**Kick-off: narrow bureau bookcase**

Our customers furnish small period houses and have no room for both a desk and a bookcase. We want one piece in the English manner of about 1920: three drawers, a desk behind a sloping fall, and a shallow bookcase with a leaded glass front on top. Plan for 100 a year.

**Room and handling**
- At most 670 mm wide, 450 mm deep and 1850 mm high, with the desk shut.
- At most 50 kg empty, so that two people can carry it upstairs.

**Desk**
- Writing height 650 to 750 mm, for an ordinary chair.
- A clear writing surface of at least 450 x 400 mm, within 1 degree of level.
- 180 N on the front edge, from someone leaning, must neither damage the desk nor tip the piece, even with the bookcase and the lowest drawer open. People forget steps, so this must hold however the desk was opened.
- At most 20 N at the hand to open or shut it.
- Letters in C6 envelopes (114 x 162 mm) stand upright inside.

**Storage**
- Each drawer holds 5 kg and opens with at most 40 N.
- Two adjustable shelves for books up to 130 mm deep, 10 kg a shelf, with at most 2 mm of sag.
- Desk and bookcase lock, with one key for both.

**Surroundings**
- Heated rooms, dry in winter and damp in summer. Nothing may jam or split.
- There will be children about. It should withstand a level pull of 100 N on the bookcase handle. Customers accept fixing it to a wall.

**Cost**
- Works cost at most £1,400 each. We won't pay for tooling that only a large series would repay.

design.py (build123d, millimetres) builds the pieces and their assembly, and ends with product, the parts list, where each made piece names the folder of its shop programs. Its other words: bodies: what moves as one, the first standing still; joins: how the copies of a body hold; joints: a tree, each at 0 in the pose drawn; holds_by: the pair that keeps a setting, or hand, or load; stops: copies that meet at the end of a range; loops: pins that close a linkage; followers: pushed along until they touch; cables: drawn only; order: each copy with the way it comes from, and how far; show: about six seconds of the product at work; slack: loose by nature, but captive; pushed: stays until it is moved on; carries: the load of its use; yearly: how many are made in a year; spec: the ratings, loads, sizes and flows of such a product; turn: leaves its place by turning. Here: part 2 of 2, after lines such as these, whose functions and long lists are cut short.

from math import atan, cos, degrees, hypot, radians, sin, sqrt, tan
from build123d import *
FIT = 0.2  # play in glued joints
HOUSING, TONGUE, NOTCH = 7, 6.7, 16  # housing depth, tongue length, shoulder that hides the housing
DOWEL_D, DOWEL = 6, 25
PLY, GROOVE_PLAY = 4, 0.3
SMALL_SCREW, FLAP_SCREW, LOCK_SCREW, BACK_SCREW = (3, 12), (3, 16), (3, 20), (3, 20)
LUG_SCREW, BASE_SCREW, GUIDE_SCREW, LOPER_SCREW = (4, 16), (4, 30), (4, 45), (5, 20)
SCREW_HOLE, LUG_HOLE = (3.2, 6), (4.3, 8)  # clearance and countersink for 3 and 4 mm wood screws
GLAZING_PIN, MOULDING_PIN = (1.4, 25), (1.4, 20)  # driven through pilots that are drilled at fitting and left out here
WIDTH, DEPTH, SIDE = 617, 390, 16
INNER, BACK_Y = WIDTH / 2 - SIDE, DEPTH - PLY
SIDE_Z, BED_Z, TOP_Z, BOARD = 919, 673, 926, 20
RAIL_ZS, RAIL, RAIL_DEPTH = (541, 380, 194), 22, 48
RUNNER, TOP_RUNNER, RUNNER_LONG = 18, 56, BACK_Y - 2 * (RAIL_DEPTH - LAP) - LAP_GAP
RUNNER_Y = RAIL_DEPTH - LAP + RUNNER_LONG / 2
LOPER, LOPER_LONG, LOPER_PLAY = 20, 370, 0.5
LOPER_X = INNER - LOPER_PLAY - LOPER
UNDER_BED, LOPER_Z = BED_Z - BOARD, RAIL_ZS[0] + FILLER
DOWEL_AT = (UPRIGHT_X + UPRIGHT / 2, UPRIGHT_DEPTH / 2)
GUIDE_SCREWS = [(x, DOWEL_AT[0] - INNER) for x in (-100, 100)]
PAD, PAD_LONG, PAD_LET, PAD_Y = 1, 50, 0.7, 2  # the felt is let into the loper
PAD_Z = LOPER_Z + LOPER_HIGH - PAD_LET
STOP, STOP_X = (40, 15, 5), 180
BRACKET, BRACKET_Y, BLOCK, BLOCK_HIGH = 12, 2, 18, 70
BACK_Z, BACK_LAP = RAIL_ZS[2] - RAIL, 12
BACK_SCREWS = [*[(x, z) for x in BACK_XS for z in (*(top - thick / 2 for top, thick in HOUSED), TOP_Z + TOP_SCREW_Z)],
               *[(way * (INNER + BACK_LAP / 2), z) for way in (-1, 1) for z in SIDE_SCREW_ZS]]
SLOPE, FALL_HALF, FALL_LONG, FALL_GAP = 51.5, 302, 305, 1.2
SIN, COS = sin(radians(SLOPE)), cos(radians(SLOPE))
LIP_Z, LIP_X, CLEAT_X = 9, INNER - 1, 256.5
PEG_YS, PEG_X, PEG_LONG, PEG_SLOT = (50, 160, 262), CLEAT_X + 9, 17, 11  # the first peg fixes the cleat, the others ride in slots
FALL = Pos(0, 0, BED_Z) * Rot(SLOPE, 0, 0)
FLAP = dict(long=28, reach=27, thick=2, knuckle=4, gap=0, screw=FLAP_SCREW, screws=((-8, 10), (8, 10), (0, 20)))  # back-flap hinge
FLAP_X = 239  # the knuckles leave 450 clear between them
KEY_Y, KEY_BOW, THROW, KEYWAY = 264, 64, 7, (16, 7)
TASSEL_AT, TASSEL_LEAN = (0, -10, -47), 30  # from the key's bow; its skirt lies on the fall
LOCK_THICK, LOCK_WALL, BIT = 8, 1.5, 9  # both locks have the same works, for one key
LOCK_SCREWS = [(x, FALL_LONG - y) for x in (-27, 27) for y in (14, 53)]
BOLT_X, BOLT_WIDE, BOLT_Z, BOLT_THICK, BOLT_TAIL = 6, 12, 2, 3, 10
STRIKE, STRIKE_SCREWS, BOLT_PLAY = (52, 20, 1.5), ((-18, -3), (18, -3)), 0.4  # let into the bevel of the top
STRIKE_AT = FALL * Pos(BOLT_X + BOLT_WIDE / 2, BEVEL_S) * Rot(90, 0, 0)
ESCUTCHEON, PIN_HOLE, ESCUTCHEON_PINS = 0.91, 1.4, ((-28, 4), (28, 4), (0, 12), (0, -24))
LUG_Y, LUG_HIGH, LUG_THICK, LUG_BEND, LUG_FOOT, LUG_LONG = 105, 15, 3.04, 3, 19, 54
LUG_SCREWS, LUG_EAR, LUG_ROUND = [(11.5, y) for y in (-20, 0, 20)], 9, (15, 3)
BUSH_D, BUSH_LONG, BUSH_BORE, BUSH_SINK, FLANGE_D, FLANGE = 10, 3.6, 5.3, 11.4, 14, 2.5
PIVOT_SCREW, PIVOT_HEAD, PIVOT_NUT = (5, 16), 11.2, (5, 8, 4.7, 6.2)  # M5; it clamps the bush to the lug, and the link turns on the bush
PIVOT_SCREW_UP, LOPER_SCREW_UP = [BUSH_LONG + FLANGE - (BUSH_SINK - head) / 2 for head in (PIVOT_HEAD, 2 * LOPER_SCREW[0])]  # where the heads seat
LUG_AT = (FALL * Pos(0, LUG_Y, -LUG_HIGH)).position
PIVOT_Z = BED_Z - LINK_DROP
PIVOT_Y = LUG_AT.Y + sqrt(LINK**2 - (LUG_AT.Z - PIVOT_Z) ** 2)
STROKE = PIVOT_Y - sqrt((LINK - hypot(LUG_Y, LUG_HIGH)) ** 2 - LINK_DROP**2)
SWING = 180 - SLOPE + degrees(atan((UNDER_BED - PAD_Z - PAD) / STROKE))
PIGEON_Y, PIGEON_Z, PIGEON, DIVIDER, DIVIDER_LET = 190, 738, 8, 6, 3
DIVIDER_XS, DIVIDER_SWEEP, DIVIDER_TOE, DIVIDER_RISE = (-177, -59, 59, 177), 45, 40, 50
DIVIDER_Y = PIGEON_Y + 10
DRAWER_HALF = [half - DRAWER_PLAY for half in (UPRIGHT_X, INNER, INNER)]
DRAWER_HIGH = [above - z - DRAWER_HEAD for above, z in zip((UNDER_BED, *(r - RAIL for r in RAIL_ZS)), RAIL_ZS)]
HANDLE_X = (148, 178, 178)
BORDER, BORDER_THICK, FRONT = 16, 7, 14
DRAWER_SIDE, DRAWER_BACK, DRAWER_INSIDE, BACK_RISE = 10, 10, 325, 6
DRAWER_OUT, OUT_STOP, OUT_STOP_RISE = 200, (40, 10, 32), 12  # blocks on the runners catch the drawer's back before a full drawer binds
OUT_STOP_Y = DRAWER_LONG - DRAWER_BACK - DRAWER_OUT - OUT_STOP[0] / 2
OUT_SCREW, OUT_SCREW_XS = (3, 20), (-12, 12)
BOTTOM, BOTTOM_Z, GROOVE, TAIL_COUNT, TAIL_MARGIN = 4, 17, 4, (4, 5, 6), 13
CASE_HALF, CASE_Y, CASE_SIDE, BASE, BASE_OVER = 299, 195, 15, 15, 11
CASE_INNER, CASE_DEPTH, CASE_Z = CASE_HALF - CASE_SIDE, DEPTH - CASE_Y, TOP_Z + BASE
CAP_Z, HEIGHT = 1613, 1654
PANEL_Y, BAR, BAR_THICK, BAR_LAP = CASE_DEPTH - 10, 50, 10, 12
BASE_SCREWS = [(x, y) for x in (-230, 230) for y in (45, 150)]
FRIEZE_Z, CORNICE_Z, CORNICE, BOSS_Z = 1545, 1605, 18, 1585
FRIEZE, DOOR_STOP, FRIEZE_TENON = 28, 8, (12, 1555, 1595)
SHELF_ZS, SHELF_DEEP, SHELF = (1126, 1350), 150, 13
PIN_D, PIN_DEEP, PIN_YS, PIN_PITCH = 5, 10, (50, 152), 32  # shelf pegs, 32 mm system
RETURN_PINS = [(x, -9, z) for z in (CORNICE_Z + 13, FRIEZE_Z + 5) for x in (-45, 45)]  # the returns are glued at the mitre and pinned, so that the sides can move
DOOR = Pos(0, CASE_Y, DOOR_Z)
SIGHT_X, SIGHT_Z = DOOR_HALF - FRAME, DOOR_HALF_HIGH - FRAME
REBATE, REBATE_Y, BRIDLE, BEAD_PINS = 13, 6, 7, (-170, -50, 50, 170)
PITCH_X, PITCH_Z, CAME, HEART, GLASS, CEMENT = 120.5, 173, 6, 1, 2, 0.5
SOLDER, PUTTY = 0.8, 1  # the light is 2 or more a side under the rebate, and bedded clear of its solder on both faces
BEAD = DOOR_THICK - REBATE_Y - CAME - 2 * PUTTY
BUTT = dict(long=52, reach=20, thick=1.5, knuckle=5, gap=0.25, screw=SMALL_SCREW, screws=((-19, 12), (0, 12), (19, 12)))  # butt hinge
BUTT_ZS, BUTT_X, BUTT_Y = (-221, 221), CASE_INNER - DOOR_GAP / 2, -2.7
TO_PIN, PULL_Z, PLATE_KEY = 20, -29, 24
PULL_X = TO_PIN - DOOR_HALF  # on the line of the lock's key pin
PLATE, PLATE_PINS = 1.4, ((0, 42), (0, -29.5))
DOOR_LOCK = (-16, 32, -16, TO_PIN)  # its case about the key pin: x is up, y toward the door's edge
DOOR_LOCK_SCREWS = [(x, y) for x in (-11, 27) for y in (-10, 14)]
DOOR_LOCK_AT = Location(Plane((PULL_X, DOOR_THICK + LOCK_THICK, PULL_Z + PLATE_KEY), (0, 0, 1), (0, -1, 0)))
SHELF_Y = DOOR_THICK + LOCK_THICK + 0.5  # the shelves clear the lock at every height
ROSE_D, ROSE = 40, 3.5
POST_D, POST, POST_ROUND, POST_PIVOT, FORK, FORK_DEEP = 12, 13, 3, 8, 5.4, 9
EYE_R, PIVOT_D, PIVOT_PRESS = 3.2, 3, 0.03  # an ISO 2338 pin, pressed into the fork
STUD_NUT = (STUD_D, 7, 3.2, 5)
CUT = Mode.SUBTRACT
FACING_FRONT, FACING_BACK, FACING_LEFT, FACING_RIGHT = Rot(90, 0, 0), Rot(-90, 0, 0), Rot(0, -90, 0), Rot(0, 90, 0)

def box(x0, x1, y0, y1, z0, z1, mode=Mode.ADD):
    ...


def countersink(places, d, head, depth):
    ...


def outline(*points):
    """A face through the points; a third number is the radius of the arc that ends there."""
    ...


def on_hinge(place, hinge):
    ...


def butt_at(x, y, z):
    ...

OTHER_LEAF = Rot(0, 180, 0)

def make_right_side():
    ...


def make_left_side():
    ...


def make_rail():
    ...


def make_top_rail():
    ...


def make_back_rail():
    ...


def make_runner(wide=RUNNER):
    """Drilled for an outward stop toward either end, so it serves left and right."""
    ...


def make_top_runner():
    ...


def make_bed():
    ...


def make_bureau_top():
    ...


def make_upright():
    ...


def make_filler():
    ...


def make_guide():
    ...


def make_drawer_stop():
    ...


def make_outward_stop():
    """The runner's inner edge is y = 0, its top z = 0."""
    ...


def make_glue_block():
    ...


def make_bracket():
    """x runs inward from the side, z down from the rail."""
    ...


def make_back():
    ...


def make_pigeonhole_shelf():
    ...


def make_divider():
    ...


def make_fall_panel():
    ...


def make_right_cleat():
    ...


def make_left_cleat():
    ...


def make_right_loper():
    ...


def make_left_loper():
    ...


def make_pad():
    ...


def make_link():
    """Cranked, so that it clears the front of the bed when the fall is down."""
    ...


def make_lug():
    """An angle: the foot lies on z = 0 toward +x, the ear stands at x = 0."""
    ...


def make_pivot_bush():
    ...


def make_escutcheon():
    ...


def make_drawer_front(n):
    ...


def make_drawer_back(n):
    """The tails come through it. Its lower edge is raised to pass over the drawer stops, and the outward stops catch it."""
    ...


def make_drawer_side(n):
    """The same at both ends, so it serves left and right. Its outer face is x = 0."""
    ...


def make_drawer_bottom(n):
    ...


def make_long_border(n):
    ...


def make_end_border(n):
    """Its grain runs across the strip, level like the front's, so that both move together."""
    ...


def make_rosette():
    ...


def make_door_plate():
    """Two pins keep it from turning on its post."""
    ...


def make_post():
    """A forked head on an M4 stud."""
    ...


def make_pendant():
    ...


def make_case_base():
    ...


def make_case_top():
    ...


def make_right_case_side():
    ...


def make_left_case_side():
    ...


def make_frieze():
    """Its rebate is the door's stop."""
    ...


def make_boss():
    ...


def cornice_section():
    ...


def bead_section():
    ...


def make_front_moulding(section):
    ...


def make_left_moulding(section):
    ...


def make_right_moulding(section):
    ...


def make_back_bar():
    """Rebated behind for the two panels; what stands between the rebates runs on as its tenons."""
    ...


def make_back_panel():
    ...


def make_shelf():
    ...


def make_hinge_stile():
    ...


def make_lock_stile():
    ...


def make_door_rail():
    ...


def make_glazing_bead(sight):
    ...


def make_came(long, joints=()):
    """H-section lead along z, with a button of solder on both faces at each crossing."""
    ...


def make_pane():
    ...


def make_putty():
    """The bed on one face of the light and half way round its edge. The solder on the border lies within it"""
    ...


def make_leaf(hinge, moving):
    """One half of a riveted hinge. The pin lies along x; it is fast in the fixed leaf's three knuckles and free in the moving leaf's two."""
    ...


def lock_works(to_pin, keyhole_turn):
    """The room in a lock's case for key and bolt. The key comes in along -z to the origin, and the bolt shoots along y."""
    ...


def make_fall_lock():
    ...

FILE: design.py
def make_bolt(to_pin):
    """The key's bit sweeps through the talon and throws it."""
    with BuildPart() as bolt:
        box(BOLT_X, BOLT_X + BOLT_WIDE, -BOLT_TAIL, to_pin, BOLT_Z, BOLT_Z + BOLT_THICK)
        box(BOLT_X, BOLT_X + 4, -THROW, 0, 0, LOCK_THICK, CUT)
    return bolt.part

def make_strike():
    wide, high, thick = STRIKE
    with BuildPart() as strike:
        box(-wide / 2, wide / 2, LIP_Z - 0.5 - high, LIP_Z - 0.5, -thick, 0)
        box(-BOLT_WIDE / 2 - 1, BOLT_WIDE / 2 + 1, BOLT_Z - BOLT_PLAY, BOLT_Z + BOLT_THICK + BOLT_PLAY, -thick, 0, CUT)
        countersink(STRIKE_SCREWS, *SCREW_HOLE, thick)
    return strike.part


def make_key():
    with BuildPart() as key:
        with Locations((0, 0, 0.7)):
            Cylinder(2.2, 55, align=(Align.CENTER, Align.CENTER, Align.MIN))
        box(-1, 1, 0, BIT, LOCK_WALL + 0.2, LOCK_THICK - LOCK_WALL - 0.2)
        with Locations((0, 0, 51)):
            Sphere(3.6)
        with Locations(Pos(0, 0, KEY_BOW) * FACING_RIGHT):
            Torus(8.5, 2)
    return key.part


def make_tassel():
    with BuildPart() as tassel:
        for z, wide, thick in ((-12, 6.5, 6.5), (-22, 10, 8), (-92, 24, 9)):
            with BuildSketch(Plane.XY.offset(z)):
                Polygon(*[((1 - k % 2 * 0.12) * wide * cos(radians(9 * k)), (1 - k % 2 * 0.12) * thick * sin(radians(9 * k))) for k in range(40)], align=None)
        loft(ruled=True)
        revolve((Plane.XZ * outline((0, 0), (3, 0), (7.5, -5, 5), (7, -14), (0, -14))).faces(), Axis.Z)
    return tassel.part


def make_door_lock():
    with BuildPart() as lock:
        box(*DOOR_LOCK, 0, LOCK_THICK)
        add(lock_works(TO_PIN, -90), mode=CUT)
        countersink([Pos(screw) * OTHER_LEAF for screw in DOOR_LOCK_SCREWS], *SCREW_HOLE, LOCK_THICK)
    return lock.part


def turned(*profile):
    with BuildPart() as piece:
        revolve((Plane.XZ * outline(*profile)).faces(), Axis.Z)
    return piece.part


def make_wood_screw(d, long):
    return turned((0, 0), (d, 0), (d / 2, -d / 2), (d / 2, 1.2 * d - long), (0.1, -long), (0, -long))


def make_machine_screw(d, long, head):
    return turned((0, 0), (head / 2, 0), (d / 2, (d - head) / 2), (d / 2, -long), (0, -long))


def make_pin(d, long):
    return turned((0, 0), (d / 2, 0), (d / 2, long), (0, long))


def make_panel_pin(d, long):
    return turned((0, 0), (0.8 * d, 0), (d / 2, -d), (d / 2, d - long), (0, -long))


def make_escutcheon_pin():
    return turned((0, 1), (1.4, 0, 1.5), (0.6, 0), (0.6, -7), (0, -8))


def make_shelf_peg():
    """Its collar lies between the side and the shelf's end."""
    r = PIN_D / 2
    return turned((0, 1 - PIN_DEEP), (r, 1 - PIN_DEEP), (r, 0), (r + 1, 0), (r + 1, 0.8), (r, 0.8), (r, PIN_DEEP), (0, PIN_DEEP))


def make_washer():
    return turned((2.15, 0), (4.5, 0), (4.5, 0.8), (2.15, 0.8))


def make_nut(d, flats, hexagon, high):
    """ISO 10511 or ISO 7040, with a nylon insert."""
    with BuildPart() as nut:
        with BuildSketch():
            RegularPolygon(flats / 2, 6, major_radius=False)
            Circle(d / 2, mode=CUT)
        extrude(amount=hexagon)
        add(turned((d / 2, hexagon), (0.47 * flats, hexagon), (0.4 * flats, high), (d / 2, high)))
    return nut.part


# Where things stand
BOTH = (-1, 1)
HALF_TURN, UPSIDE_DOWN = Rot(0, 0, 180), Rot(180, 0, 0)
CASE = Pos(0, CASE_Y, 0)
TRACKS = [Pos(way * INNER, RUNNER_Y, z) * Rot(0, 0, -90 * way) for z in RAIL_ZS for way in BOTH]
DRAWERS = [Pos(0, BORDER_THICK + FRONT, z) for z in RAIL_ZS]
OUT_STOPS = [Pos(way * (INNER - wide), OUT_STOP_Y, z) * Rot(0, 0, -90 * way) for z, wide in zip(RAIL_ZS, (TOP_RUNNER, RUNNER, RUNNER)) for way in BOTH]
FRONTS = [place * Pos(0, -FRONT, high / 2) * FACING_FRONT for place, high in zip(DRAWERS, DRAWER_HIGH)]
HANDLES = [*[place * Pos(way * x, 0) for place, x in zip(FRONTS, HANDLE_X) for way in BOTH], DOOR * Pos(PULL_X, 0, PULL_Z) * FACING_FRONT]
NUTS = [place * Pos(0, 0, -FRONT) * UPSIDE_DOWN for place in HANDLES]
PENDANTS = [place * Pos(0, 0, ROSE + POST_PIVOT) for place in HANDLES]
LUGS = [FALL * Pos(-LOPER_X, LUG_Y) * OTHER_LEAF, FALL * Pos(LOPER_X, LUG_Y) * UPSIDE_DOWN]
BUSHES = [Pos(way * LOPER_X, y, z) * Rot(0, -90 * way, 0) for y, z in ((LUG_AT.Y, LUG_AT.Z), (PIVOT_Y, PIVOT_Z)) for way in BOTH]
LINKS = [Location(Plane((way * (LOPER_X - BUSH_LONG / 2), LUG_AT.Y, LUG_AT.Z), (0, PIVOT_Y - LUG_AT.Y, PIVOT_Z - LUG_AT.Z), (1, 0, 0))) for way in BOTH]
FLAPS = [*[Pos(way * FLAP_X, 0, BED_Z) for way in BOTH], *[FALL * Pos(way * FLAP_X, 0) * OTHER_LEAF for way in BOTH]]
BUTTS = [DOOR * butt_at(BUTT_X, BUTT_Y, z) * leaf for leaf in (Pos(), OTHER_LEAF) for z in BUTT_ZS]
LIGHT = DOOR * Pos(0, REBATE_Y + PUTTY + CAME / 2, 0)
BEADS = [LIGHT * Pos(0, CAME / 2 + PUTTY, 0) * FACING_BACK * Rot(0, 0, turn) * Pos(0, -sight - REBATE) for turn, sight in ((0, SIGHT_Z), (180, SIGHT_Z), (90, SIGHT_X), (270, SIGHT_X))]
KEY, BOW = FALL * Pos(0, KEY_Y), FALL * Pos(0, KEY_Y, KEY_BOW)
TASSEL = Pos(BOW.position) * Pos(TASSEL_AT) * Rot(-TASSEL_LEAN, 0, 0)


def drawer_sides(n):
    return [DRAWERS[n] * Pos(0, DRAWER_INSIDE / 2, 0) * turn * Pos(-DRAWER_HALF[n], 0, 0) for turn in (Pos(), HALF_TURN)]


def drawer_back(n):
    return DRAWERS[n] * Pos(0, DRAWER_INSIDE, 0) * HALF_TURN


def drawer_bottom(n):
    return DRAWERS[n] * Pos(0, GROOVE_PLAY - GROOVE, BOTTOM_Z - (BOTTOM + FIT) / 2)


def long_borders(n):
    return [FRONTS[n] * Rot(0, 0, turn) * Pos(0, -DRAWER_HIGH[n] / 2) for turn in (0, 180)]

def end_borders(n):
    return [FRONTS[n] * Rot(0, 0, turn) * Pos(0, -DRAWER_HALF[n]) for turn in (270, 90)]


def returned(way, z):
    return CASE * Pos(way * CASE_HALF, CASE_DEPTH / 2, z) * Rot(0, 0, 90 * way)


def copies(piece, places):
    return [place * piece for place in places]


if __name__ == "__main__":
    small_screw, came_long = make_wood_screw(*SMALL_SCREW), 3 * PITCH_Z - CAME
    assembly = Compound(children=[
        Pos(-INNER, 0, 0) * make_left_side(),  # Left side-1
        Pos(INNER, 0, 0) * make_right_side(),  # Right side-1
        Pos(0, 0, RAIL_ZS[0]) * make_top_rail(),  # Top rail-1
        *copies(make_rail(), [Pos(0, 0, z) for z in RAIL_ZS[1:]]),  # Rail
        *copies(make_back_rail(), [Pos(0, BACK_Y, z) * HALF_TURN for z in RAIL_ZS]),  # Back rail
        *copies(make_top_runner(), TRACKS[:2]),  # Top runner
        *copies(make_runner(), TRACKS[2:]),  # Runner
        *copies(make_drawer_stop(), [Pos(way * STOP_X, BORDER_THICK + FRONT, z) for z in RAIL_ZS for way in BOTH]),  # Drawer stop
        *copies(make_outward_stop(), OUT_STOPS),  # Outward stop
        *copies(make_wood_screw(*OUT_SCREW), [place * Pos(x, -OUT_STOP[1], -RAIL / 2) * FACING_FRONT for place in OUT_STOPS for x in OUT_SCREW_XS]),  # Outward stop screw
        *copies(make_upright(), [Pos(way * DOWEL_AT[0], 0, RAIL_ZS[0]) for way in BOTH]),  # Upright
        *copies(make_pin(DOWEL_D, DOWEL), [Pos(way * DOWEL_AT[0], DOWEL_AT[1], z - DOWEL / 2) for z in (RAIL_ZS[0], UNDER_BED) for way in BOTH]),  # Dowel
        *copies(make_filler(), [Pos(way * (LOPER_X + LOPER / 2), 0, RAIL_ZS[0]) for way in BOTH]),  # Filler
        *copies(make_guide(), TRACKS[:2]),  # Drawer guide
        *copies(make_wood_screw(*GUIDE_SCREW), [place * Pos(x, y, -RAIL) * UPSIDE_DOWN for place in TRACKS[:2] for x, y in GUIDE_SCREWS]),  # Guide screw
        Pos(0, 0, BED_Z) * make_bed(),  # Writing bed-1
        Pos(0, 0, TOP_Z) * make_bureau_top(),  # Bureau top-1
        *copies(make_bracket(), [Pos(0, BRACKET_Y + BRACKET / 2, BACK_Z) * turn * Pos(-INNER, 0, 0) for turn in (Pos(), HALF_TURN)]),  # Foot bracket

        *copies(make_glue_block(), [Pos(way * (INNER - BLOCK / 2), BRACKET_Y + BRACKET, BACK_Z - BLOCK_HIGH) for way in BOTH]),  # Glue block
        Pos(0, PIGEON_Y, PIGEON_Z) * make_pigeonhole_shelf(),  # Pigeonhole shelf-1
        *copies(make_divider(), [Pos(x, DIVIDER_Y, PIGEON_Z - DIVIDER_LET) for x in DIVIDER_XS]),  # Divider
        Pos(0, DEPTH, BACK_Z) * make_back(),  # Bureau back-1
        *copies(make_wood_screw(*BACK_SCREW), [Pos(x, DEPTH, z) * FACING_BACK for x, z in BACK_SCREWS]),  # Back screw

        FALL * make_fall_panel(),  # Fall panel-1
        FALL * make_left_cleat(),  # Left cleat-1
        FALL * make_right_cleat(),  # Right cleat-1
        *copies(make_pin(DOWEL_D, PEG_LONG), [FALL * Pos(way * PEG_X, y) for way in BOTH for y in PEG_YS]),  # Cleat peg
        *copies(make_leaf(FLAP, 0), FLAPS[:2]),  # Bed leaf
        *copies(make_leaf(FLAP, 1), FLAPS[2:]),  # Fall leaf
        *copies(make_wood_screw(*FLAP_SCREW), [screw for place in FLAPS for screw in on_hinge(place, FLAP)]),  # Flap screw
        FALL * make_fall_lock(),  # Fall lock-1
        KEY * make_bolt(FALL_LONG - KEY_Y),  # Fall bolt-1
        *copies(small_screw, [FALL * Pos(x, y) * OTHER_LEAF for x, y in LOCK_SCREWS]),  # Fall lock screw
        STRIKE_AT * make_strike(),  # Striking plate-1
        *copies(small_screw, [STRIKE_AT * Pos(screw) for screw in STRIKE_SCREWS]),  # Strike screw
        KEY * Pos(0, 0, BOARD) * make_escutcheon(),  # Escutcheon-1
        *copies(make_escutcheon_pin(), [KEY * Pos(x, y, BOARD + ESCUTCHEON) for x, y in ESCUTCHEON_PINS]),  # Escutcheon pin
        KEY * make_key(),  # Key-1
        TASSEL * make_tassel(),  # Tassel-1
        *copies(make_lug(), LUGS),  # Lug
        *copies(make_wood_screw(*LUG_SCREW), [place * Pos(x, y, LUG_THICK) for place in LUGS for x, y in LUG_SCREWS]),  # Lug screw
        *copies(make_link(), LINKS),  # Link
        *copies(make_pivot_bush(), BUSHES),  # Pivot bush
        *copies(make_machine_screw(*PIVOT_SCREW, PIVOT_HEAD), [place * Pos(0, 0, PIVOT_SCREW_UP) for place in BUSHES[:2]]),  # Pivot screw
        *copies(make_nut(*PIVOT_NUT), [place * Pos(0, 0, -LUG_THICK) * UPSIDE_DOWN for place in BUSHES[:2]]),  # Pivot nut
        *copies(make_wood_screw(*LOPER_SCREW), [place * Pos(0, 0, LOPER_SCREW_UP) for place in BUSHES[2:]]),  # Loper screw
        Pos(-LOPER_X - LOPER / 2, 0, LOPER_Z) * make_left_loper(),  # Left loper-1
        Pos(LOPER_X + LOPER / 2, 0, LOPER_Z) * make_right_loper(),  # Right loper-1
        *copies(make_pad(), [Pos(way * (LOPER_X + LOPER / 2), PAD_Y, PAD_Z) for way in BOTH]),  # Felt pad

        DRAWERS[0] * make_drawer_front(0),  # Top drawer front-1
        DRAWERS[1] * make_drawer_front(1),  # Middle drawer front-1
        DRAWERS[2] * make_drawer_front(2),  # Bottom drawer front-1
        *copies(make_drawer_side(0), drawer_sides(0)),  # Top drawer side
        *copies(make_drawer_side(1), drawer_sides(1)),  # Middle drawer side
        *copies(make_drawer_side(2), drawer_sides(2)),  # Bottom drawer side
        drawer_back(0) * make_drawer_back(0),  # Top drawer back-1
        drawer_back(1) * make_drawer_back(1),  # Middle drawer back-1
        drawer_back(2) * make_drawer_back(2),  # Bottom drawer back-1
        drawer_bottom(0) * make_drawer_bottom(0),  # Narrow drawer bottom-1
        *copies(make_drawer_bottom(1), [drawer_bottom(1), drawer_bottom(2)]),  # Wide drawer bottom
        *copies(make_long_border(0), long_borders(0)),  # Narrow drawer border
        *copies(make_long_border(1), long_borders(1) + long_borders(2)),  # Wide drawer border
        *copies(make_end_border(0), end_borders(0)),  # Top end border
        *copies(make_end_border(1), end_borders(1)),  # Middle end border
        *copies(make_end_border(2), end_borders(2)),  # Bottom end border
        *copies(make_rosette(), HANDLES[:6]),  # Rosette
        HANDLES[6] * make_door_plate(),  # Door plate-1
        *copies(make_escutcheon_pin(), [HANDLES[6] * Pos(x, y, PLATE) for x, y in PLATE_PINS]),  # Plate pin
        *copies(make_post(), [place * Pos(0, 0, ROSE) for place in HANDLES]),  # Handle post
        *copies(make_pendant(), PENDANTS),  # Pendant
        *copies(make_pin(PIVOT_D, POST_D), [place * Pos(-POST_D / 2, 0) * FACING_RIGHT for place in PENDANTS]),  # Pendant pin
        *copies(make_washer(), NUTS),  # Washer
        *copies(make_nut(*STUD_NUT), [place * Pos(0, 0, 0.8) for place in NUTS]),  # Nut

        CASE * Pos(0, 0, TOP_Z) * make_case_base(),  # Bookcase base-1
        CASE * Pos(-CASE_INNER, 0, CASE_Z) * make_left_case_side(),  # Left bookcase side-1
        CASE * Pos(CASE_INNER, 0, CASE_Z) * make_right_case_side(),  # Right bookcase side-1
        CASE * Pos(0, 0, FRIEZE_Z - DOOR_STOP) * make_frieze(),  # Frieze-1
        CASE * Pos(0, 0, CAP_Z) * make_case_top(),  # Bookcase top-1
        CASE * Pos(0, PANEL_Y, CASE_Z) * make_back_bar(),  # Back bar-1
        *copies(make_back_panel(), [CASE * Pos(way * (CASE_INNER + TONGUE + BAR / 2 - BAR_LAP + GROOVE_PLAY) / 2, PANEL_Y, CASE_Z - HOUSING) for way in BOTH]),  # Back panel
        CASE * Pos(0, 0, BOSS_Z) * FACING_FRONT * make_boss(),  # Boss-1
        CASE * Pos(0, 0, CORNICE_Z) * make_front_moulding(cornice_section()),  # Front cornice-1
        returned(-1, CORNICE_Z) * make_left_moulding(cornice_section()),  # Left cornice-1
        returned(1, CORNICE_Z) * make_right_moulding(cornice_section()),  # Right cornice-1
        CASE * Pos(0, 0, FRIEZE_Z) * make_front_moulding(bead_section()),  # Front bead-1
        returned(-1, FRIEZE_Z) * make_left_moulding(bead_section()),  # Left bead-1
        returned(1, FRIEZE_Z) * make_right_moulding(bead_section()),  # Right bead-1
        *copies(make_panel_pin(*MOULDING_PIN), [returned(way, 0) * Pos(pin) * FACING_FRONT for way in BOTH for pin in RETURN_PINS]),  # Moulding pin
        *copies(make_wood_screw(*BASE_SCREW), [CASE * Pos(x, y, CASE_Z) for x, y in BASE_SCREWS]),  # Base screw
        *copies(make_shelf_peg(), [CASE * Pos(way * CASE_INNER, y, z - PIN_D / 2) * Rot(0, -90 * way, 0) for z in SHELF_ZS for way in BOTH for y in PIN_YS]),  # Shelf peg
        *copies(make_shelf(), [CASE * Pos(0, SHELF_Y, z) for z in SHELF_ZS]),  # Shelf

        DOOR * Pos(-SIGHT_X, 0, 0) * make_lock_stile(),  # Lock stile-1
        DOOR * Pos(SIGHT_X, 0, 0) * make_hinge_stile(),  # Hinge stile-1
        *copies(make_door_rail(), [DOOR * Rot(0, turn, 0) * Pos(0, 0, SIGHT_Z) for turn in (180, 0)]),  # Door rail
        *copies(make_came(4 * PITCH_X + CAME), [LIGHT * Pos(0, 0, k * PITCH_Z) * FACING_RIGHT for k in (-1.5, 1.5)]),  # Border came
        *copies(make_came(came_long), [LIGHT * Pos(k * PITCH_X, 0, 0) for k in (-2, 2)]),  # Side came
        *copies(make_came(came_long, (-PITCH_Z / 2, PITCH_Z / 2)), [LIGHT * Pos(k * PITCH_X, 0, 0) for k in (-1, 0, 1)]),  # Upright came
        *copies(make_came(PITCH_X - CAME), [LIGHT * Pos((i - 1.5) * PITCH_X, 0, k * PITCH_Z) * FACING_RIGHT for i in range(4) for k in (-0.5, 0.5)]),  # Cross came
        *copies(make_pane(), [LIGHT * Pos((i - 1.5) * PITCH_X, 0, k * PITCH_Z) for i in range(4) for k in (-1, 0, 1)]),  # Pane
        *copies(make_putty(), [LIGHT, LIGHT * HALF_TURN]),  # Putty
        *copies(make_glazing_bead(SIGHT_X), BEADS[:2]),  # Rail glazing bead
        *copies(make_glazing_bead(SIGHT_Z), BEADS[2:]),  # Stile glazing bead
        *copies(make_panel_pin(*GLAZING_PIN), [place * Pos(x, REBATE, BEAD / 2) * FACING_BACK for place in BEADS for x in BEAD_PINS]),  # Glazing pin
        DOOR * DOOR_LOCK_AT * make_door_lock(),  # Door lock-1
        DOOR * DOOR_LOCK_AT * make_bolt(TO_PIN),  # Door bolt-1
        *copies(make_wood_screw(*LOCK_SCREW), [DOOR * DOOR_LOCK_AT * Pos(screw) * OTHER_LEAF for screw in DOOR_LOCK_SCREWS]),  # Door lock screw
        *copies(make_leaf(BUTT, 0), BUTTS[:2]),  # Case leaf
        *copies(make_leaf(BUTT, 1), BUTTS[2:]),  # Door leaf
        *copies(small_screw, [screw for place in BUTTS for screw in on_hinge(place, BUTT)]),  # Butt screw
    ])


def some(name, first, last=0):
    return [f"{name}-{k}" for k in range(first, (last or first) + 1)]


def put(names, way=None, travel=60):
    step = {"put": [names] if isinstance(names, str) else names}
    return step | ({"from": list(way), "travel": travel} if way else {})


def along(names, *path):
    return put(names) | {"path": [list(move) for move in path]}


def made(material, finish, *names):
    return {name: {"folder": name.lower().replace(" ", "_"), "material": material, "finish": finish} for name in names}


def bought(what, finish, material, *names):
    return {name: {"bought": what, "finish": finish, "material": material} for name in names}


LEFT, RIGHT, FORE, AFT, UP, DOWN = (-1, 0, 0), (1, 0, 0), (0, -1, 0), (0, 1, 0), (0, 0, 1), (0, 0, -1)
OUT, IN, UPHILL, DOWNHILL = (0, -SIN, COS), (0, SIN, -COS), (0, COS, SIN), (0, -COS, -SIN)
LEVELS, HANDS = ("Top", "Middle", "Bottom"), ("Left", "Right")
OAK, BRONZED = "#834b20 oak", "#4a3626 brass"
FRONT_RAILS, RUNNERS = ["Top rail-1", *some("Rail", 1, 2)], [*some("Top runner", 1, 2), *some("Runner", 1, 4)]
BOTTOMS = ["Narrow drawer bottom-1", *some("Wide drawer bottom", 1, 2)]
LONG_BORDERS = [some("Narrow drawer border", 1, 2), some("Wide drawer border", 1, 2), some("Wide drawer border", 3, 4)]
UPRIGHT_CAMES = ["Side came-1", *some("Upright came", 1, 3), "Side came-2"]
PLATES = [*some("Rosette", 1, 6), "Door plate-1"]


def handle(k):
    return [PLATES[k - 1], *[f"{name}-{k}" for name in ("Handle post", "Pendant pin", "Washer", "Nut")]]


def handle_steps(k):
    return [{"group": f"handle {k}", "steps": [put(f"Handle post-{k}"), put(f"Pendant-{k}", FORE), put(f"Pendant pin-{k}", RIGHT)]},
            put(PLATES[k - 1], FORE), *[put(some("Plate pin", 1, 2), FORE)] * (k == 7), put(f"@handle {k}", FORE), put(f"Washer-{k}", AFT), put(f"Nut-{k}", AFT)]


def drawer(n):
    level = LEVELS[n]
    return [f"{level} drawer front-1", f"{level} drawer back-1", *some(f"{level} drawer side", 1, 2), BOTTOMS[n], *LONG_BORDERS[n], *some(f"{level} end border", 1, 2)]


def drawer_joins(n):
    front, back, left, right, bottom, *borders = drawer(n)
    return [[a, b, "glue"] for a, b in ((front, left), (front, right), (back, left), (back, right), (front, bottom), *[(front, border) for border in borders])]

def drawer_steps(n):
    front, back, left, right, bottom, *borders = drawer(n)
    return [{"group": f"drawer {n + 1}", "steps": [put(front), put(bottom, AFT), put(back, AFT), put(left, LEFT), put(right, RIGHT), put(borders[:2], FORE),
                                                   put(borders[2:], FORE), *handle_steps(2 * n + 1), *handle_steps(2 * n + 2)]},
            put(f"@drawer {n + 1}", FORE, 420),
            *[step for k, way in enumerate(BOTH) for step in (  # from below, before the next drawer is in
                along(f"Outward stop-{2 * n + k + 1}", (-way * 20, 0, 0), (0, 0, -600)),
                along(some("Outward stop screw", 4 * n + 2 * k + 1, 4 * n + 2 * k + 2), (-way * 30, 0, 0), (0, 0, -600)))]]


def leading_steps():
    """The light is leaded up column by column, from one corner."""
    steps = [put("Border came-1"), put(UPRIGHT_CAMES[0], UP)]
    for i in range(4):
        column = [f"Pane-{3 * i + 1}", f"Cross came-{2 * i + 1}", f"Pane-{3 * i + 2}", f"Cross came-{2 * i + 2}", f"Pane-{3 * i + 3}"]
        steps += [*[put(name, UP, 540) for name in column], put(UPRIGHT_CAMES[i + 1], RIGHT, 480)]
    return [*steps, put("Border came-2", UP)]


GLUED = [
    *[(f"{hand} side-1", name) for hand in HANDS for name in (*FRONT_RAILS, *some("Back rail", 1, 3), "Writing bed-1", "Bureau top-1", "Pigeonhole shelf-1")],
    *[(runner, FRONT_RAILS[k // 2]) for k, runner in enumerate(RUNNERS)],
    *[(stop, FRONT_RAILS[k // 2]) for k, stop in enumerate(some("Drawer stop", 1, 6))],
    *[(divider, board) for divider in some("Divider", 1, 4) for board in ("Pigeonhole shelf-1", "Bureau top-1")],
    *[pair for k, hand in enumerate(HANDS, 1) for pair in (
        (f"Dowel-{k}", "Top rail-1"), (f"Dowel-{k}", f"Upright-{k}"), (f"Dowel-{k + 2}", f"Upright-{k}"), (f"Dowel-{k + 2}", "Writing bed-1"),
        (f"Filler-{k}", f"Upright-{k}"), (f"Filler-{k}", f"{hand} side-1"), (f"Drawer guide-{k}", f"Top runner-{k}"),
        (f"Foot bracket-{k}", "Rail-2"), (f"Glue block-{k}", f"Foot bracket-{k}"), (f"Glue block-{k}", f"{hand} side-1"),
        (f"Felt pad-{k}", f"{hand} loper-1"), (f"Cleat peg-{3 * k - 2}", "Fall panel-1"), *[(peg, f"{hand} cleat-1") for peg in some("Cleat peg", 3 * k - 2, 3 * k)],
        *[(f"{hand} bookcase side-1", name) for name in ("Bookcase base-1", "Bookcase top-1", "Frieze-1")],
        (f"{hand} cornice-1", "Front cornice-1"), (f"{hand} bead-1", "Front bead-1"),
        (f"Back panel-{k}", "Back bar-1"), (f"Door rail-{k}", "Lock stile-1"), (f"Door rail-{k}", "Hinge stile-1"))],
    *[("Frieze-1", name) for name in ("Boss-1", "Front cornice-1", "Front bead-1", "Bookcase top-1")],
    ("Back bar-1", "Bookcase base-1"), ("Back bar-1", "Bookcase top-1"),
    *[(f"Pane-{k + 1}", UPRIGHT_CAMES[k // 3 + side]) for k in range(12) for side in (0, 1)],  # bedded in leaded-light cement, not glue
]
SOLDERED = [*[(came, border) for came in UPRIGHT_CAMES for border in some("Border came", 1, 2)],
            *[(f"Cross came-{k + 1}", UPRIGHT_CAMES[k // 2 + side]) for k in range(8) for side in (0, 1)]]

product = {
    "name": "Oak bureau bookcase",
    "yearly": 100,
    "pieces": {
        **made("oak", OAK, "Left side", "Right side", "Top rail", "Rail", "Back rail", "Top runner", "Runner", "Drawer stop", "Outward stop", "Upright", "Filler",
               "Drawer guide", "Writing bed", "Bureau top", "Foot bracket", "Glue block", "Pigeonhole shelf", "Divider",
               "Fall panel", "Left cleat", "Right cleat", "Narrow drawer border", "Wide drawer border",
               *[f"{level} {name}" for level in LEVELS for name in ("drawer front", "drawer side", "drawer back", "end border")],
               "Bookcase base", "Left bookcase side", "Right bookcase side", "Frieze", "Bookcase top", "Back bar", "Boss", "Shelf",
               *[f"{hand} {name}" for hand in ("Front", *HANDS) for name in ("cornice", "bead")],
               "Lock stile", "Hinge stile", "Door rail", "Rail glazing bead", "Stile glazing bead"),
        **made("oak", "#2b2523 oak", "Left loper", "Right loper"),
        **made("plywood", "#3d2c22 oak", "Bureau back", "Back panel"),
        **made("plywood", "oak", "Narrow drawer bottom", "Wide drawer bottom"),
        **made("felt", "green felt", "Felt pad"),
        **made("structural steel S355", "blackened steel", "Link"),
        **made("mild steel S235", "blackened steel", "Lug"),
        **made("brass C260", "brass", "Escutcheon"),
        **made("brass C360", "brass", "Pivot bush"),
        **made("brass C360", BRONZED, "Handle post"),
        **made("brass CC754S", BRONZED, "Pendant"),
        **made("brass CC754S", "#75603a brass", "Rosette", "Door plate"),
        **bought("oak dowel 6 x 25", "oak", "oak", "Dowel"),
        **bought("oak dowel 6 mm, cut to 17", "oak", "oak", "Cleat peg"),
        **bought("riveted back-flap hinge 28 mm", "brass", "brass", "Bed leaf", "Fall leaf"),
        **bought("riveted butt hinge 52 mm", "brass", "brass", "Case leaf", "Door leaf"),
        **bought("bureau lever lock, 41 mm to pin", "brass", "brass", "Fall lock", "Fall bolt"),
        **bought("striking plate 52 x 20 for a bureau lock", "brass", "brass", "Striking plate"),
        **bought("straight cupboard lever lock, 20 mm to pin", "brass", "brass", "Door lock", "Door bolt"),
        **bought("cabinet key 74 mm, to pass both locks", "blackened steel", "steel", "Key"),
        **bought("cotton key tassel 90 mm", "#8c9668 fabric", "fabric", "Tassel"),
        **bought("brass escutcheon pin nail 1.2 x 8", "brass", "brass", "Escutcheon pin", "Plate pin"),
        **bought("brass panel pin nail 1.4 x 25", "brass", "brass", "Glazing pin"),

        **bought("brass panel pin nail 1.4 x 20", "brass", "brass", "Moulding pin"),
        **bought("brass shelf peg 5 mm with collar", "brass", "brass", "Shelf peg"),
        **bought("lead came H 6 mm, cut to length", "#77797c paint", "lead", "Border came", "Side came", "Upright came", "Cross came"),  # the grey is bare lead
        **bought("clear glass 2 mm, 118.5 x 171", "clear", "glass", "Pane"),
        "Putty": {"bought": "linseed glazing putty, brown", "finish": "#4a3626 paint", "material": "putty", "grams": 60},
        **{name: {"bought": what, "finish": "brass"} for name, what in {
            "Back screw": "WOOD 3x20", "Base screw": "WOOD 4x30", "Guide screw": "WOOD 4x45", "Flap screw": "WOOD 3x16", "Butt screw": "WOOD 3x12",
            "Fall lock screw": "WOOD 3x12", "Strike screw": "WOOD 3x12", "Door lock screw": "WOOD 3x20", "Outward stop screw": "WOOD 3x20", "Lug screw": "WOOD 4x16", "Loper screw": "WOOD 5x20",
            "Washer": "ISO7089 M4", "Nut": "ISO10511 M4"}.items()},
        **{name: {"bought": what, "finish": "blackened steel"} for name, what in {
            "Pivot screw": "ISO10642 M5x16", "Pivot nut": "ISO7040 M5", "Pendant pin": "ISO2338 3x12"}.items()},
    },
    "bodies": {
        "carcass": ["Left side-1"],
        "fall": ["Fall panel-1", "Left cleat-1", "Right cleat-1", *some("Cleat peg", 1, 6), *some("Fall leaf", 1, 2), *some("Flap screw", 7, 12), "Fall lock-1",
                 *some("Fall lock screw", 1, 4), "Escutcheon-1", *some("Escutcheon pin", 1, 4), *some("Lug", 1, 2), *some("Lug screw", 1, 6),
                 *some("Pivot bush", 1, 2), *some("Pivot screw", 1, 2), *some("Pivot nut", 1, 2)],
        "key": ["Key-1"], "fall bolt": ["Fall bolt-1"], "tassel": ["Tassel-1"], "door bolt": ["Door bolt-1"],
        **{f"link {k}": [f"Link-{k}"] for k in (1, 2)},
        **{f"loper {k}": [f"{hand} loper-1", f"Felt pad-{k}", f"Pivot bush-{k + 2}", f"Loper screw-{k}"] for k, hand in enumerate(HANDS, 1)},
        **{f"drawer {n + 1}": [*drawer(n), *handle(2 * n + 1), *handle(2 * n + 2)] for n in range(3)},
        **{f"pendant {k}": [f"Pendant-{k}"] for k in range(1, 8)},
        "door": ["Lock stile-1", "Hinge stile-1", *some("Door rail", 1, 2), *UPRIGHT_CAMES, *some("Border came", 1, 2), *some("Cross came", 1, 8), *some("Pane", 1, 12),
                 *some("Putty", 1, 2), *some("Rail glazing bead", 1, 2), *some("Stile glazing bead", 1, 2), *some("Glazing pin", 1, 16),
                 "Door lock-1", *some("Door lock screw", 1, 4), *some("Door leaf", 1, 2), *some("Butt screw", 7, 12), *handle(7), *some("Plate pin", 1, 2)],
    },
    "joins": [
        *[[a, b, "glue"] for a, b in GLUED], *[[a, b, "solder"] for a, b in SOLDERED], *[join for n in range(3) for join in drawer_joins(n)],
        *[[f"Pendant pin-{k}", f"Handle post-{k}", "press"] for k in range(1, 8)],
        *[[f"Shelf-{k // 4 + 1}", f"Shelf peg-{k + 1}", "rests"] for k in range(8)],  # the shelf's ends keep the pegs in their holes
    ],
    "joints": [
        {"name": "fall", "type": "hinge", "on": "carcass", "moves": "fall", "at": [FLAP_X, 0, BED_Z], "axis": RIGHT, "range": [0, SWING], "holds_by": "hand"},
        *[{"name": f"link {k}", "type": "hinge", "on": "fall", "moves": f"link {k}", "at": LINKS[k - 1].position, "axis": RIGHT} for k in (1, 2)],
        *[{"name": f"loper {k}", "type": "slide", "on": "carcass", "moves": f"loper {k}", "at": BUSHES[k + 1].position, "axis": FORE, "range": [0, STROKE]} for k in (1, 2)],
        {"name": "key", "type": "hinge", "on": "fall", "moves": "key", "at": KEY.position, "axis": OUT, "range": [0, 540]},  # it draws out at 180, unlocked, and at 540, locked
        {"name": "fall bolt", "type": "slide", "on": "fall", "moves": "fall bolt", "at": KEY.position, "axis": UPHILL, "range": [0, THROW - 0.2]},
        # The tassel hangs from the key's bow on its cord, and doesn't turn with the key
        {"name": "tassel", "type": "hinge", "on": "fall", "moves": "tassel", "at": BOW.position, "axis": LEFT, "slack": True},
        {"name": "door", "type": "hinge", "on": "carcass", "moves": "door", "at": BUTTS[0].position, "axis": UP, "range": [0, 195]},
        # The fall's key throws this bolt too, through the door plate and by the same talon; it is drawn in the fall only
        {"name": "door bolt", "type": "slide", "on": "door", "moves": "door bolt", "at": (DOOR * DOOR_LOCK_AT).position, "axis": LEFT, "range": [0, THROW]},
        *[{"name": f"drawer {n + 1}", "type": "slide", "on": "carcass", "moves": f"drawer {n + 1}", "at": DRAWERS[n].position, "axis": FORE,
           "range": [0, DRAWER_OUT]} for n in range(3)],
        *[{"name": f"pendant {k + 1}", "type": "hinge", "on": "door" if k == 6 else f"drawer {k // 2 + 1}", "moves": f"pendant {k + 1}",
           "at": place.position, "axis": LEFT, "range": [0, 185], "holds_by": "hand"} for k, place in enumerate(PENDANTS)],
    ],
    "loops": [{"between": [f"link {k}", f"loper {k}"], "at": [LINKS[k - 1].position.X, PIVOT_Y, PIVOT_Z], "axis": RIGHT} for k in (1, 2)],
    "followers": [{"joint": "fall bolt", "between": ["Fall bolt-1", "Key-1"], "pushed": True}],
    "stops": [{"joint": "fall", "at": 0, "between": ["Right cleat-1", "Right side-1"]}, {"joint": "fall", "at": SWING, "between": ["Right cleat-1", "Felt pad-2"]},
              {"joint": "door", "at": 0, "between": ["Door rail-2", "Frieze-1"]},
              *[{"joint": f"drawer {n + 1}", "at": 0, "between": [drawer(n)[0], f"Drawer stop-{2 * n + 1}"]} for n in range(3)],
              *[{"joint": f"drawer {n + 1}", "at": DRAWER_OUT, "between": [drawer(n)[1], f"Outward stop-{2 * n + 1}"]} for n in range(3)]],
    "cables": [{"d": 2, "finish": "#8c9668 fabric", "through": [["fall", BOW.position, DOWN], ["tassel", TASSEL.position, (0, -0.3, -1)]]}],  # looped on the key
    "order": [
        put("Left side-1"), put("Bureau top-1", UP), put("Right side-1", DOWN), put(FRONT_RAILS[1:], AFT, 400),
        {"group": "desk", "steps": [put("Top rail-1"), put(some("Dowel", 1, 2), UP), put(some("Upright", 1, 2), UP), put(some("Dowel", 3, 4), UP), put("Writing bed-1", UP)]},
        put("@desk", AFT, 400),
        *[step for k in (1, 2) for step in (
            {"group": f"track {k}", "steps": [put(f"Top runner-{k}"), put(f"Drawer guide-{k}", UP), put(some("Guide screw", 2 * k - 1, 2 * k), DOWN)]},
            put(f"@track {k}", AFT, 400))],
        put(RUNNERS[2:], AFT, 400), put(some("Back rail", 1, 3), AFT),
        put([*some("Filler", 1, 2), *some("Drawer stop", 1, 6), *some("Foot bracket", 1, 2)], FORE),
        put(some("Glue block", 1, 2), AFT, 400), put("Striking plate-1", DOWNHILL), put(some("Strike screw", 1, 2), DOWNHILL),
        *[step for k, hand in enumerate(HANDS, 1) for step in (
            {"group": f"loper {k}", "steps": [put(f"{hand} loper-1"), put(f"Felt pad-{k}", UP)]}, put(f"@loper {k}", FORE, 400))],
        along(some("Link", 1, 2), (0, 0, 70), (0, -300, 0)),
        {"group": "fall", "steps": [
            put("Fall panel-1"), put("Left cleat-1", LEFT), put("Right cleat-1", RIGHT), put(some("Cleat peg", 1, 6), IN),
            put(["Fall lock-1", "Fall bolt-1"], IN), put(some("Fall lock screw", 1, 4), IN), put("Escutcheon-1", OUT), put(some("Escutcheon pin", 1, 4), OUT),
            put(some("Lug", 1, 2), IN), put(some("Lug screw", 1, 6), IN),
            *[put([f"Fall leaf-{k}", f"Bed leaf-{k}"], IN) for k in (1, 2)], put(some("Flap screw", 7, 12), IN)]},
        put("@fall", OUT, 120), put(some("Flap screw", 1, 6), UP),  # each hinge lies open while it is screwed on, with the fall let down on its lopers
        *[along(name, (-way * 25, 0, 0), (0, 400, 0)) for k, way in enumerate(BOTH, 1)
          for name in (f"Pivot bush-{k}", f"Pivot screw-{k}")],
        *[along(f"Pivot nut-{k}", (way * 9, 0, 0), (0, 400, 0)) for k, way in enumerate(BOTH, 1)],
        *[along(name, (-way * 50, 0, 0), (0, 400, 0)) for k, way in enumerate(BOTH, 1)
          for name in (f"Pivot bush-{k + 2}", f"Loper screw-{k}")],
        put("Pigeonhole shelf-1", AFT, 220), put(some("Divider", 1, 4), AFT, 220), put("Bureau back-1", AFT), put(some("Back screw", 1, len(BACK_SCREWS)), AFT),
        {"group": "bookcase", "steps": [
            put("Left bookcase side-1"), put("Frieze-1", RIGHT), put("Right bookcase side-1", RIGHT), put("Bookcase base-1", DOWN),
            put("Back bar-1", UP, 700), put(some("Back panel", 1, 2), UP, 700), put("Bookcase top-1", UP), put(["Front cornice-1", "Front bead-1", "Boss-1"], FORE),
            put(["Left cornice-1", "Left bead-1"], LEFT), put(["Right cornice-1", "Right bead-1"], RIGHT),
            put(some("Moulding pin", 1, 4), LEFT), put(some("Moulding pin", 5, 8), RIGHT)]},
        put("@bookcase", UP), along(some("Base screw", 1, 4), (0, 0, 40), (0, -200, 0)),
        *[along(some("Shelf peg", k, k + 1), (15 if k % 4 == 1 else -15, 0, 0), (0, -200, 0)) for k in (1, 3, 5, 7)], put(some("Shelf", 1, 2), FORE, 200),
        {"group": "light", "steps": leading_steps()},
        {"group": "door", "steps": [
            put("Lock stile-1"), put(some("Door rail", 1, 2), RIGHT), put("Hinge stile-1", RIGHT), put("Putty-1", AFT), put("@light", AFT), put("Putty-2", AFT),
            put(some("Rail glazing bead", 1, 2), AFT), put(some("Stile glazing bead", 1, 2), AFT),
            *[along(some("Glazing pin", 4 * k + 1, 4 * k + 4), Vector(way) * 30, (0, 30, 0)) for k, way in enumerate((DOWN, UP, LEFT, RIGHT))],
            *handle_steps(7), put(["Door lock-1", "Door bolt-1"], AFT), put(some("Door lock screw", 1, 4), AFT),
            *[put([f"Door leaf-{k}", f"Case leaf-{k}"], RIGHT) for k in (1, 2)], put(some("Butt screw", 7, 12), RIGHT)]},
        put("@door", FORE), along(some("Butt screw", 1, 6), (-20, 0, 0), (0, -60, 0)),  # with the door held open
        *[step for n in range(3) for step in drawer_steps(n)],
        put("Key-1", OUT, 80) | {"turn": {"at": KEY.position, "axis": OUT, "angle": 180}}, put("Tassel-1", FORE, 120),
    ],
    "show": [{"move": {"key": 360}, "seconds": 0.6}, {"move": {"key": 0}, "seconds": 0.6}, {"move": {"fall": SWING, "tassel": 105}, "seconds": 1.8},
             {"move": {"door": 105}, "seconds": 1.2}, {"move": {"pendant 5": 70, "pendant 6": 70}, "seconds": 0.4}, {"move": {"drawer 3": DRAWER_OUT}, "seconds": 1.2}],
    "carries": [*[{"on": [shelf], "newtons": 120} for shelf in some("Shelf", 1, 2)], {"on": [BOTTOMS[2]], "newtons": 50}],
    "spec": {"size": [WIDTH, DEPTH, 1650], "work": [{"drive": "fall", "by": "hand", "out": "loper 2", "travel": 155}],
             "loads": [{"joint": "fall", "newtons": 200}]},  # leaning on the open fall
}
